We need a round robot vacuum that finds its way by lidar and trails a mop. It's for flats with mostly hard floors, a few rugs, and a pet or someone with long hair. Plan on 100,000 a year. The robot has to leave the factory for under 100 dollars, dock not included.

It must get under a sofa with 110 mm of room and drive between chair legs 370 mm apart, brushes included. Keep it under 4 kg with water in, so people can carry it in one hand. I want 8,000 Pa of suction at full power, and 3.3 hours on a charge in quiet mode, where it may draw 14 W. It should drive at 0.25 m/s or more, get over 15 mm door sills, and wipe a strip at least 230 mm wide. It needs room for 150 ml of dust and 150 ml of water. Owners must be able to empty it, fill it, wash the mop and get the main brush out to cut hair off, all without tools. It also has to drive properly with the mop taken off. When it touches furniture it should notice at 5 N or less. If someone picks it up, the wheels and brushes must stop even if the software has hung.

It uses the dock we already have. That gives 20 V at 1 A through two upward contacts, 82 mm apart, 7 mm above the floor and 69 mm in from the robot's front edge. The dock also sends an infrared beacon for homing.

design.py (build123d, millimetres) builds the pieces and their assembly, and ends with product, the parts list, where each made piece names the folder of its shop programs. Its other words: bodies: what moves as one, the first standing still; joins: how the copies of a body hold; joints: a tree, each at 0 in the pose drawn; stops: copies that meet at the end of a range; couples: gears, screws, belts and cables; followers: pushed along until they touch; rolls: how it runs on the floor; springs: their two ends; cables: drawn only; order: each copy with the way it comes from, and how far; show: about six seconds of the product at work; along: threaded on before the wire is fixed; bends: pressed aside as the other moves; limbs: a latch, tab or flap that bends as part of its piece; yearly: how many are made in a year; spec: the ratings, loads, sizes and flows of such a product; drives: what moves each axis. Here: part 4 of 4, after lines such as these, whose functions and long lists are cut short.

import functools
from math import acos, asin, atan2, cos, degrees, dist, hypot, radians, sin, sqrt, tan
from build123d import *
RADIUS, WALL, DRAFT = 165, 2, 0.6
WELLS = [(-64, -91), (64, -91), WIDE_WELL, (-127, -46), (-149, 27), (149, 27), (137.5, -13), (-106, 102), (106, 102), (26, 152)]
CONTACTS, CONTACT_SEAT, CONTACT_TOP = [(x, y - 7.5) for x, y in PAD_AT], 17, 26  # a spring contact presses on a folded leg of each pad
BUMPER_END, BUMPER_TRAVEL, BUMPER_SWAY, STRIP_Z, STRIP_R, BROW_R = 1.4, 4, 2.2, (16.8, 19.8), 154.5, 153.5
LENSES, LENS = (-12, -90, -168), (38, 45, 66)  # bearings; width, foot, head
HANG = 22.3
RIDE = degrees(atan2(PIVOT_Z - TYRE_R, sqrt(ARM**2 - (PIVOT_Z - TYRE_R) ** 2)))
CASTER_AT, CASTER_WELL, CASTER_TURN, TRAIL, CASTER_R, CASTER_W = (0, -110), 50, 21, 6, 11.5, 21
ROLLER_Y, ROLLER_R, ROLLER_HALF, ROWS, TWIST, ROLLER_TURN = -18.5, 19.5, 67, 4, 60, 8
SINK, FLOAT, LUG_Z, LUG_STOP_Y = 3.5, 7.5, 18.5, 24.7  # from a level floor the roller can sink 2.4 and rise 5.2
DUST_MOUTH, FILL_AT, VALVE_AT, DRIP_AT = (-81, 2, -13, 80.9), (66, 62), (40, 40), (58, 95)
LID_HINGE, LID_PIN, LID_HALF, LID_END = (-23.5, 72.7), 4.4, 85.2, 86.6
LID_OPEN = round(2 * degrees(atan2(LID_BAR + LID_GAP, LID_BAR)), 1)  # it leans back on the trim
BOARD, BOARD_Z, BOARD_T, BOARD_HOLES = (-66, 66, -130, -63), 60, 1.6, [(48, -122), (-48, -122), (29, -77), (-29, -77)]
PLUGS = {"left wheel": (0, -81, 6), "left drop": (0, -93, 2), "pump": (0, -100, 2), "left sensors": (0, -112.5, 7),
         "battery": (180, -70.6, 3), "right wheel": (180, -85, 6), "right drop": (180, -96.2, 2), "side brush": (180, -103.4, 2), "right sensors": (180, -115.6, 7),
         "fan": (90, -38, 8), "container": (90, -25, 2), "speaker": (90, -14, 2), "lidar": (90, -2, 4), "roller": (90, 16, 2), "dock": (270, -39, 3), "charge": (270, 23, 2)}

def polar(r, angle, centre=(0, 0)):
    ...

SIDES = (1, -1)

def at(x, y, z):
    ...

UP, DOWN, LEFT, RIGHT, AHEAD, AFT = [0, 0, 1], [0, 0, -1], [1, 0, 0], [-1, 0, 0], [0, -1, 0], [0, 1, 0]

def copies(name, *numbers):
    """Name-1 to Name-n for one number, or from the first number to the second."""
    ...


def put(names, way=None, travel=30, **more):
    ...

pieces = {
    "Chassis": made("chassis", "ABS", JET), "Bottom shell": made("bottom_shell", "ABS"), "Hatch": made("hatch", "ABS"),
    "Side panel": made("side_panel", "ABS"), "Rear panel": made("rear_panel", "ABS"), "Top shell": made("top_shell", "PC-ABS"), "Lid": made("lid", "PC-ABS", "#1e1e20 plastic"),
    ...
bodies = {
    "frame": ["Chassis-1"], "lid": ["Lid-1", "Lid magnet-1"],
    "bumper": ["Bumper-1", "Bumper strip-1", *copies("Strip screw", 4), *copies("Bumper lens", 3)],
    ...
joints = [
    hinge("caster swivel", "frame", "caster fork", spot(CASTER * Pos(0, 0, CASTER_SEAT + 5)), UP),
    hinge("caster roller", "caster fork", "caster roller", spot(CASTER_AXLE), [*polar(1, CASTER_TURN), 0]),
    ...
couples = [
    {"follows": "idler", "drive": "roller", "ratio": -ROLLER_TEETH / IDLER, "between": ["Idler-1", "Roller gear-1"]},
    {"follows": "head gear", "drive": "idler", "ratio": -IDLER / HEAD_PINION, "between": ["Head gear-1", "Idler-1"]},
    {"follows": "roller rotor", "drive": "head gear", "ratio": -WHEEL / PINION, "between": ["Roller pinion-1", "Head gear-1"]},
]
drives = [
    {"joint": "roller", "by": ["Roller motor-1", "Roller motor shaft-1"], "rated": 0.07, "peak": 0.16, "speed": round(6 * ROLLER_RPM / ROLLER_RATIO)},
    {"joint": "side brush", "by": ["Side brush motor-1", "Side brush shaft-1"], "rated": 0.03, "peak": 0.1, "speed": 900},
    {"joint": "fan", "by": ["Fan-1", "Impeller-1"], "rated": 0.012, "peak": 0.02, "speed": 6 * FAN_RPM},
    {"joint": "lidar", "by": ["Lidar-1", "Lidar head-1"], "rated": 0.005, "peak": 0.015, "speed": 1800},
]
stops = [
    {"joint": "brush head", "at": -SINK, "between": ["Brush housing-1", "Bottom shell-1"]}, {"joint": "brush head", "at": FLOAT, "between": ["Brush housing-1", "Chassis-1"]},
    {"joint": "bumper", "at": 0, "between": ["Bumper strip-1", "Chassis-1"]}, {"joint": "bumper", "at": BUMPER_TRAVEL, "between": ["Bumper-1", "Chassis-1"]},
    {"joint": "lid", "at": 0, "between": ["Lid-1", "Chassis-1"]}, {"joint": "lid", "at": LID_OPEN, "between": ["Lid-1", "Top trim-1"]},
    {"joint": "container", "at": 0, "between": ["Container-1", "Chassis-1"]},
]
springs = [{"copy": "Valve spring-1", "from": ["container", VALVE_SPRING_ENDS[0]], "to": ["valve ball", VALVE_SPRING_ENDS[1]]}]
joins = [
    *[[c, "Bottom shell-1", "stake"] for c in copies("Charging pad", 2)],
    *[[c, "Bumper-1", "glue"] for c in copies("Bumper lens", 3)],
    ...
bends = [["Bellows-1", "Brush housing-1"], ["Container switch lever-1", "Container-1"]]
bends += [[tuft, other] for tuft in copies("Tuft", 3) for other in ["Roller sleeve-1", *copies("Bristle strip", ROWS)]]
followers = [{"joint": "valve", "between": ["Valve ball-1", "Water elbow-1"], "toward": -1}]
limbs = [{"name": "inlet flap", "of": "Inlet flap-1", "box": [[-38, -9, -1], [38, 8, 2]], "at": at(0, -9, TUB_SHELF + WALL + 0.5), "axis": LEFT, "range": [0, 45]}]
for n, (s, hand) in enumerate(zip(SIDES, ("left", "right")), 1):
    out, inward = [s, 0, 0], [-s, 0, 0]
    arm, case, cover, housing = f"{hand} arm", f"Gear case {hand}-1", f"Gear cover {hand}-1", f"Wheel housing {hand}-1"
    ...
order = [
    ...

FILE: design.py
    {"group": "deck", "steps": [
        put("Top shell-1"), put("Lid magnet-2", UP, 10), put("Top trim-1", UP), put("Lidar cap-1", UP), put(copies("Cap screw", 3), DOWN), put(["Lidar-1", "Lidar head-1"], DOWN, 55), put(copies("Lidar screw", 3), DOWN),
        put("Keypad-1", DOWN, 40), put(copies("Infrared eye", 2), DOWN), put(copies("Eye screw", 2), DOWN),
        {"group": "lid", "steps": [put("Lid-1"), put("Lid magnet-1", DOWN, 10)]},
        put("@lid", DOWN, 150, turn={"at": at(0, *LID_HINGE), "axis": LEFT, "angle": 80})]},  # on the line it stands open in its saddles and the deck comes down over it
    put("@deck", UP, 50), put(copies("Tower screw", 6), DOWN, 60), put(copies("Bumper spring", 2), AHEAD),
    {"group": "bumper", "steps": [put("Bumper-1"), *[put(f"Bumper lens-{k}", [*polar(-1, a), 0], 10) for k, a in enumerate(LENSES, 1)]]},
    put("@bumper", AHEAD, 180), put("Bumper strip-1", DOWN), put(copies("Strip screw", 4), DOWN),
    # The robot now lies on its deck. The leads of the brush head and the pack hang out of their openings, and are plugged before these go in
    {"group": "head", "steps": [
        put("Brush housing-1"), put(["Roller motor-1", "Roller motor shaft-1"], path=[[-8, 0, 0], [0, 0, 30]]), put(copies("Roller motor screw", 2), LEFT), put("Roller pinion-1", LEFT), put(copies("Head pin", 2), LEFT),
        put("Roller bush-1", LEFT), put("Head gear-1", LEFT), put("Idler-1", LEFT), put("Roller gear-1", LEFT), put("Head cover-1", LEFT), put(copies("Head cover screw", 2), LEFT), put("Bellows-1", UP)]},
    put("@head", DOWN, 70),  # the container is lifted out while the lip of the bellows is drawn through the shelf
    put("Battery-1", DOWN, 50),
    {"group": "belly", "steps": [put("Bottom shell-1"), put(copies("Charging pad", 2), DOWN), put(copies("Battery pad", 2), UP)]}, put("@belly", DOWN, 50), put(copies("Shell screw", len(WELLS) + 1), DOWN),
    put("Hatch-1", DOWN), put("Hatch screw-1", DOWN),
    {"group": "roller", "steps": [
        put("Roller core-1"), put("Roller sleeve-1", LEFT, 140), *[put(f"Bristle strip-{k + 1}", [0, *polar(1, ROLLER_TURN - 90 + TWIST / 2 + k * 360 / ROWS)]) for k in range(ROWS)],
        put("Drive plug-1", LEFT), put("Idle plug-1", RIGHT), put("Roller pin-1", RIGHT), put(["Roller bearing outer-1", "Roller bearing inner-1"], RIGHT), put("Bearing cap-1", RIGHT)]},
    put("@roller", path=[[-4.6, 0, 0], [0, 0, -50]]),
    {"group": "guard", "steps": [put("Guard-1"), put(copies("Guard bar", 2), DOWN), put("Guard lip-1", AFT, 5), put(copies("Latch spring", 2), UP)]},
    put("@guard", path=[[0, 1.4, 0], [0, 0, -30]]),
    *[put(f"Latch-{n}", path=[[-s * 2.2, 0, 0], [0, 0, -30]]) for n, s in enumerate(SIDES, 1)], put("Guard strip-1", DOWN), put(copies("Guard screw", 6), DOWN),
    {"group": "side brush", "steps": [put(copies("Tuft", 3)), put("Side brush-1", UP)]}, put("@side brush", DOWN), put("Side brush screw-1", DOWN),
    {"group": "mop", "steps": [put("Mop plate-1"), put(copies("Hook and loop pad", 4), DOWN), put("Mop padding-1", DOWN), put("Mop cloth-1", DOWN), put("Mop binding-1", in_place="wound")]}, put("@mop", DOWN),
]


def lead(d, colour, plug, pin, *corners, end="frame"):
    """Two wires side by side, from a socket of the board round corners to their part; end is the body that carries the last stretch."""
    way, along, _ = PLUGS[plug]
    mouth = {0: (BOARD[1], along + pin), 180: (BOARD[0], along + pin), 90: (along + pin, BOARD[3]), 270: (along + pin, BOARD[2])}[way]
    points = [Vector(at(*p)) for p in ((*polar(-5 if plug == "battery" else 0, way, mouth), PLUG_Z), *corners)]
    ways = [(b - a).normalized() for a, b in zip(points, points[1:])]
    aside = Vector(*polar(d / 2 + 0.05, way + 90), 0)
    path = [("frame", points[0], ways[0], aside)]
    for k in range(1, len(points) - 1):
        turn = ways[k - 1].get_angle(ways[k])
        reach = min(max(4.2 * d * tan(radians(turn) / 2), 2 * d), *((points[k] - points[n]).length * 0.48 * (1 + (n in (0, len(points) - 1))) for n in (k - 1, k + 1)))
        path.append(("frame", points[k] - ways[k - 1] * reach, ways[k - 1], aside))
        aside = aside.rotate(Axis((0, 0, 0), ways[k - 1].cross(ways[k])), turn)
        path.append((end if k == len(points) - 2 else "frame", points[k] + ways[k] * reach, ways[k], aside))
    path.append((end, points[-1], ways[-1], aside))
    return [{"d": d, "finish": f"{shade} rubber", "through": [[body, list(point + side * s), list(heading)] for body, point, heading, side in path]} for s, shade in zip(SIDES, (colour, "black"))]


# Supply rails
#   Pack, 14.4 V (12 to 16.8), 3.5 Ah, 7.9 A at most through a 10 A fuse
#   Dock, 20 V 1 A at the two pads and their spring contacts: a charger BQ24650 behind a blocking diode runs from the dock alone, and wakes a flat pack;
#     it gives 0.6 A and ends by itself at a tenth of that, since the dock feeds the logic past the pack; the controller also stops it after nine hours
#   Drives, pack voltage through a 45 A MOSFET: wheels 2 x 0.55 A peak, roller 2 A peak, side brush 0.4 A, fan 3.8 A
#   Logic, 0.6 A through the main switch, which thereby also cuts the drives: from the dock or the pack, whichever stands higher, through a diode each;
#     it shuts down by itself when the pack is at 12 V, and a watchdog restarts a hung controller with the drives off
#   5 V 2 A from a step-down converter: lidar 0.4 A, pump 0.4 A, speaker 0.1 A
#   3.3 V 0.5 A from a linear regulator: navigation computer with Wi-Fi, controller, inertial sensor, encoders and infrared sensors
# Drivers and inputs, by socket
#   left wheel, right wheel: an H-bridge DRV8871 each (3.6 A, set to 0.55 A to spare the gears; brakes by shorting), and the two Hall channels of the encoder
#   roller, side brush, pump: a low-side MOSFET with a freewheel diode each; a shunt reads each brush's current, and the side brush has a 0.2 A resettable fuse
#   fan: drives' rail, speed command and tacho of its own driver; lidar: 5 V, motor command, and data to the computer; speaker: a class D amplifier
#   left sensors, right sensors: two cliff sensors and a bumper switch each, and the wall sensor on the right; dock: the infrared receiver
#   left drop, right drop: microswitches that open when a wheel hangs right out; container: one that opens when it is taken out
#   These three lie in series at the gate of the drives' MOSFET: any one, or a broken lead, cuts the drives without the controller
# Neighbouring sockets differ in series or pin count: JST VH for the pack, EH for the roller, ZE for the charging pads, ZH for the speaker, PH for the rest, and Molex PicoBlade for the three switches
# The leads of the pack, the roller and the two sensors on the deck have service loops, so that they are plugged with their parts held clear
PLUG_Z = BOARD_Z + BOARD_T + 2.5
cables = [
    *lead(1.8, "red", "battery", 0, (-73.5, PLUGS["battery"][1], PLUG_Z), (-73.5, -65, 44), (-73.5, -65, 17), (-73.5, -78.4, 17), (-73.5, -78.4, 41)),
    lead(1.2, "red", "charge", 0.4, (23.4, -135, PLUG_Z), (23.4, -135, 52), (38, -126, 42), (38, -126, 31.5), (*CONTACTS[0], 31.5), (*CONTACTS[0], CONTACT_TOP))[0],
    lead(1.2, "red", "charge", -0.4, (22.6, -135, PLUG_Z), (22.6, -135, 46), (-38, -126, 46), (-38, -126, 31.5), (*CONTACTS[1], 31.5), (*CONTACTS[1], CONTACT_TOP))[1],
    *lead(1.2, "white", "dock", 0, (PLUGS["dock"][1], -134.6, PLUG_Z), (PLUGS["dock"][1], -134.6, 38), (-17, -134.6, 38), (-17, -142.3, 53), (-7.5, -142.3, 53)),
    *lead(1.4, "red", "roller", 0, (16, -53, PLUG_Z), (-12, -53, 56), (-12, -53, 34), (16, -52, 34), (16, -51, 50.9), (30.6, -51, 50.9), end="brush head"),
    *lead(1.2, "red", "side brush", 0, (-110, PLUGS["side brush"][1], PLUG_Z), (-110, -77, 53.5), (-101, -77, 53.5)),
    *lead(1.2, "blue", "pump", 0, (98.4, PLUGS["pump"][1], PLUG_Z), (98.4, -60, 58), (98.4, 90, 58), (73, 112, 48), (72, 136, 32), (56.7, 136, 32)),
    *lead(1.8, "yellow", "fan", 0, (PLUGS["fan"][1], -42, PLUG_Z), (-91.5, -42, 69.6), (-91.5, 96, 69.6), (-68, 121, 57.5), (-43, 121, 57.5)),
    *lead(1.4, "orange", "lidar", 0, (-2, -42, PLUG_Z), (20, -42, 69.8), (95, -42, 69.8), (95, 104, 69.8), (60, 104, 60), (26, 104, 60)),
    *lead(1, "white", "speaker", 0, (-14, -37, PLUG_Z), (14, -37, 69.8), (91, -37, 69.8), (91, 94, 69.8), (82, 98, 52), (82, 98, 27)),
    *lead(1, "green", "container", 0, (-25, -52, PLUG_Z), (-50, -46, 52), (-82, -40, 38), (-82, 8, 38), (-72, 8, 38), (-72, 8, 43.7)),
    *lead(1.2, "white", "right sensors", 6, (-80, PLUGS["right sensors"][1] + 6, PLUG_Z), (-117, -88, 70), (-138, -56, 54), (-143.5, -38.2, 54)),
]
for s, hand in zip(SIDES, ("left", "right")):
    wheel_y, drop_y, loom_y = (PLUGS[f"{hand} {plug}"][1] for plug in ("wheel", "drop", "sensors"))
    cables += [
        *lead(1.8, "orange", f"{hand} wheel", 0, (s * 92, wheel_y, PLUG_Z), (s * 92, 20, 58), (s * 92, 66, 66), (s * 92, 62.4, 47.7), end=f"{hand} arm"),
        *lead(1, "green", f"{hand} drop", 0, (s * 96, drop_y, PLUG_Z), (s * 96, 0, PLUG_Z), (s * 96, 27.4, 67.4), (s * 112.4, 27.6, 68.6)),
        *lead(1.2, "white", f"{hand} sensors", -4, (s * 75, loom_y - 4, PLUG_Z), (s * 75, -127.5, 50), (s * 75, -127.5, 35)),
        *lead(1, "green", f"{hand} sensors", -1, (s * 86, loom_y - 1, PLUG_Z), (s * 111, -99.9, 45), (s * 111, -99.9, 25.4)),
        *lead(1.2, "white", f"{hand} sensors", 2, (s * 80, loom_y + 2, PLUG_Z), (s * 118, -88, 54), (s * 138, -55, 44), (s * 144.8, -30.8, 44), (s * 144.8, -30.8, 35)),
    ]

product = {
    "name": "Robot vacuum mop", "yearly": 100000, "pieces": pieces, "bodies": bodies, "joins": joins, "joints": joints, "stops": stops, "couples": couples, "drives": drives,
    "springs": springs, "bends": bends, "cables": cables, "order": order, "followers": followers, "limbs": limbs,
    "rolls": {"along": AHEAD, "wheels": [["left wheel", "Tyre-1"], ["right wheel", "Tyre-2"]]},
    "show": [
        {"move": {"left suspension": RIDE - HANG, "right suspension": RIDE - HANG, "caster swivel": -CASTER_TURN, "brush head": 0.5}, "seconds": 0.7},
        {"move": {"roll": 450, "caster roller": 2240, "roller": 2880, "side brush": 1080, "fan": 3600, "lidar": 1440, "inlet flap": 45}, "seconds": 2.5, "steady": True},
        {"move": {"bumper": BUMPER_TRAVEL, "brush head": FLOAT}, "seconds": 0.3},
        {"move": {"roll": 330, "bumper": 0, "brush head": 0.5, "caster swivel": 180 - CASTER_TURN, "roller": 3600, "side brush": 1440, "fan": 4500, "lidar": 1800, "inlet flap": 0}, "seconds": 1},
        {"move": {"lid": LID_OPEN}, "seconds": 0.7}, {"move": {"container": 60}, "seconds": 0.8}],
    "spec": {"grams": 3250, "size": [None, 2 * RADIUS, None], "volts": 14.4, "watts": 14, "run_hours": 3.3,
             "flows": [{"of": "water", "bar": 0.1, "in": at(60, 55, 40), "out": at(*DRIP_AT, 13.5), "open": {"container": 0}, "bore": 1.2}]},
}
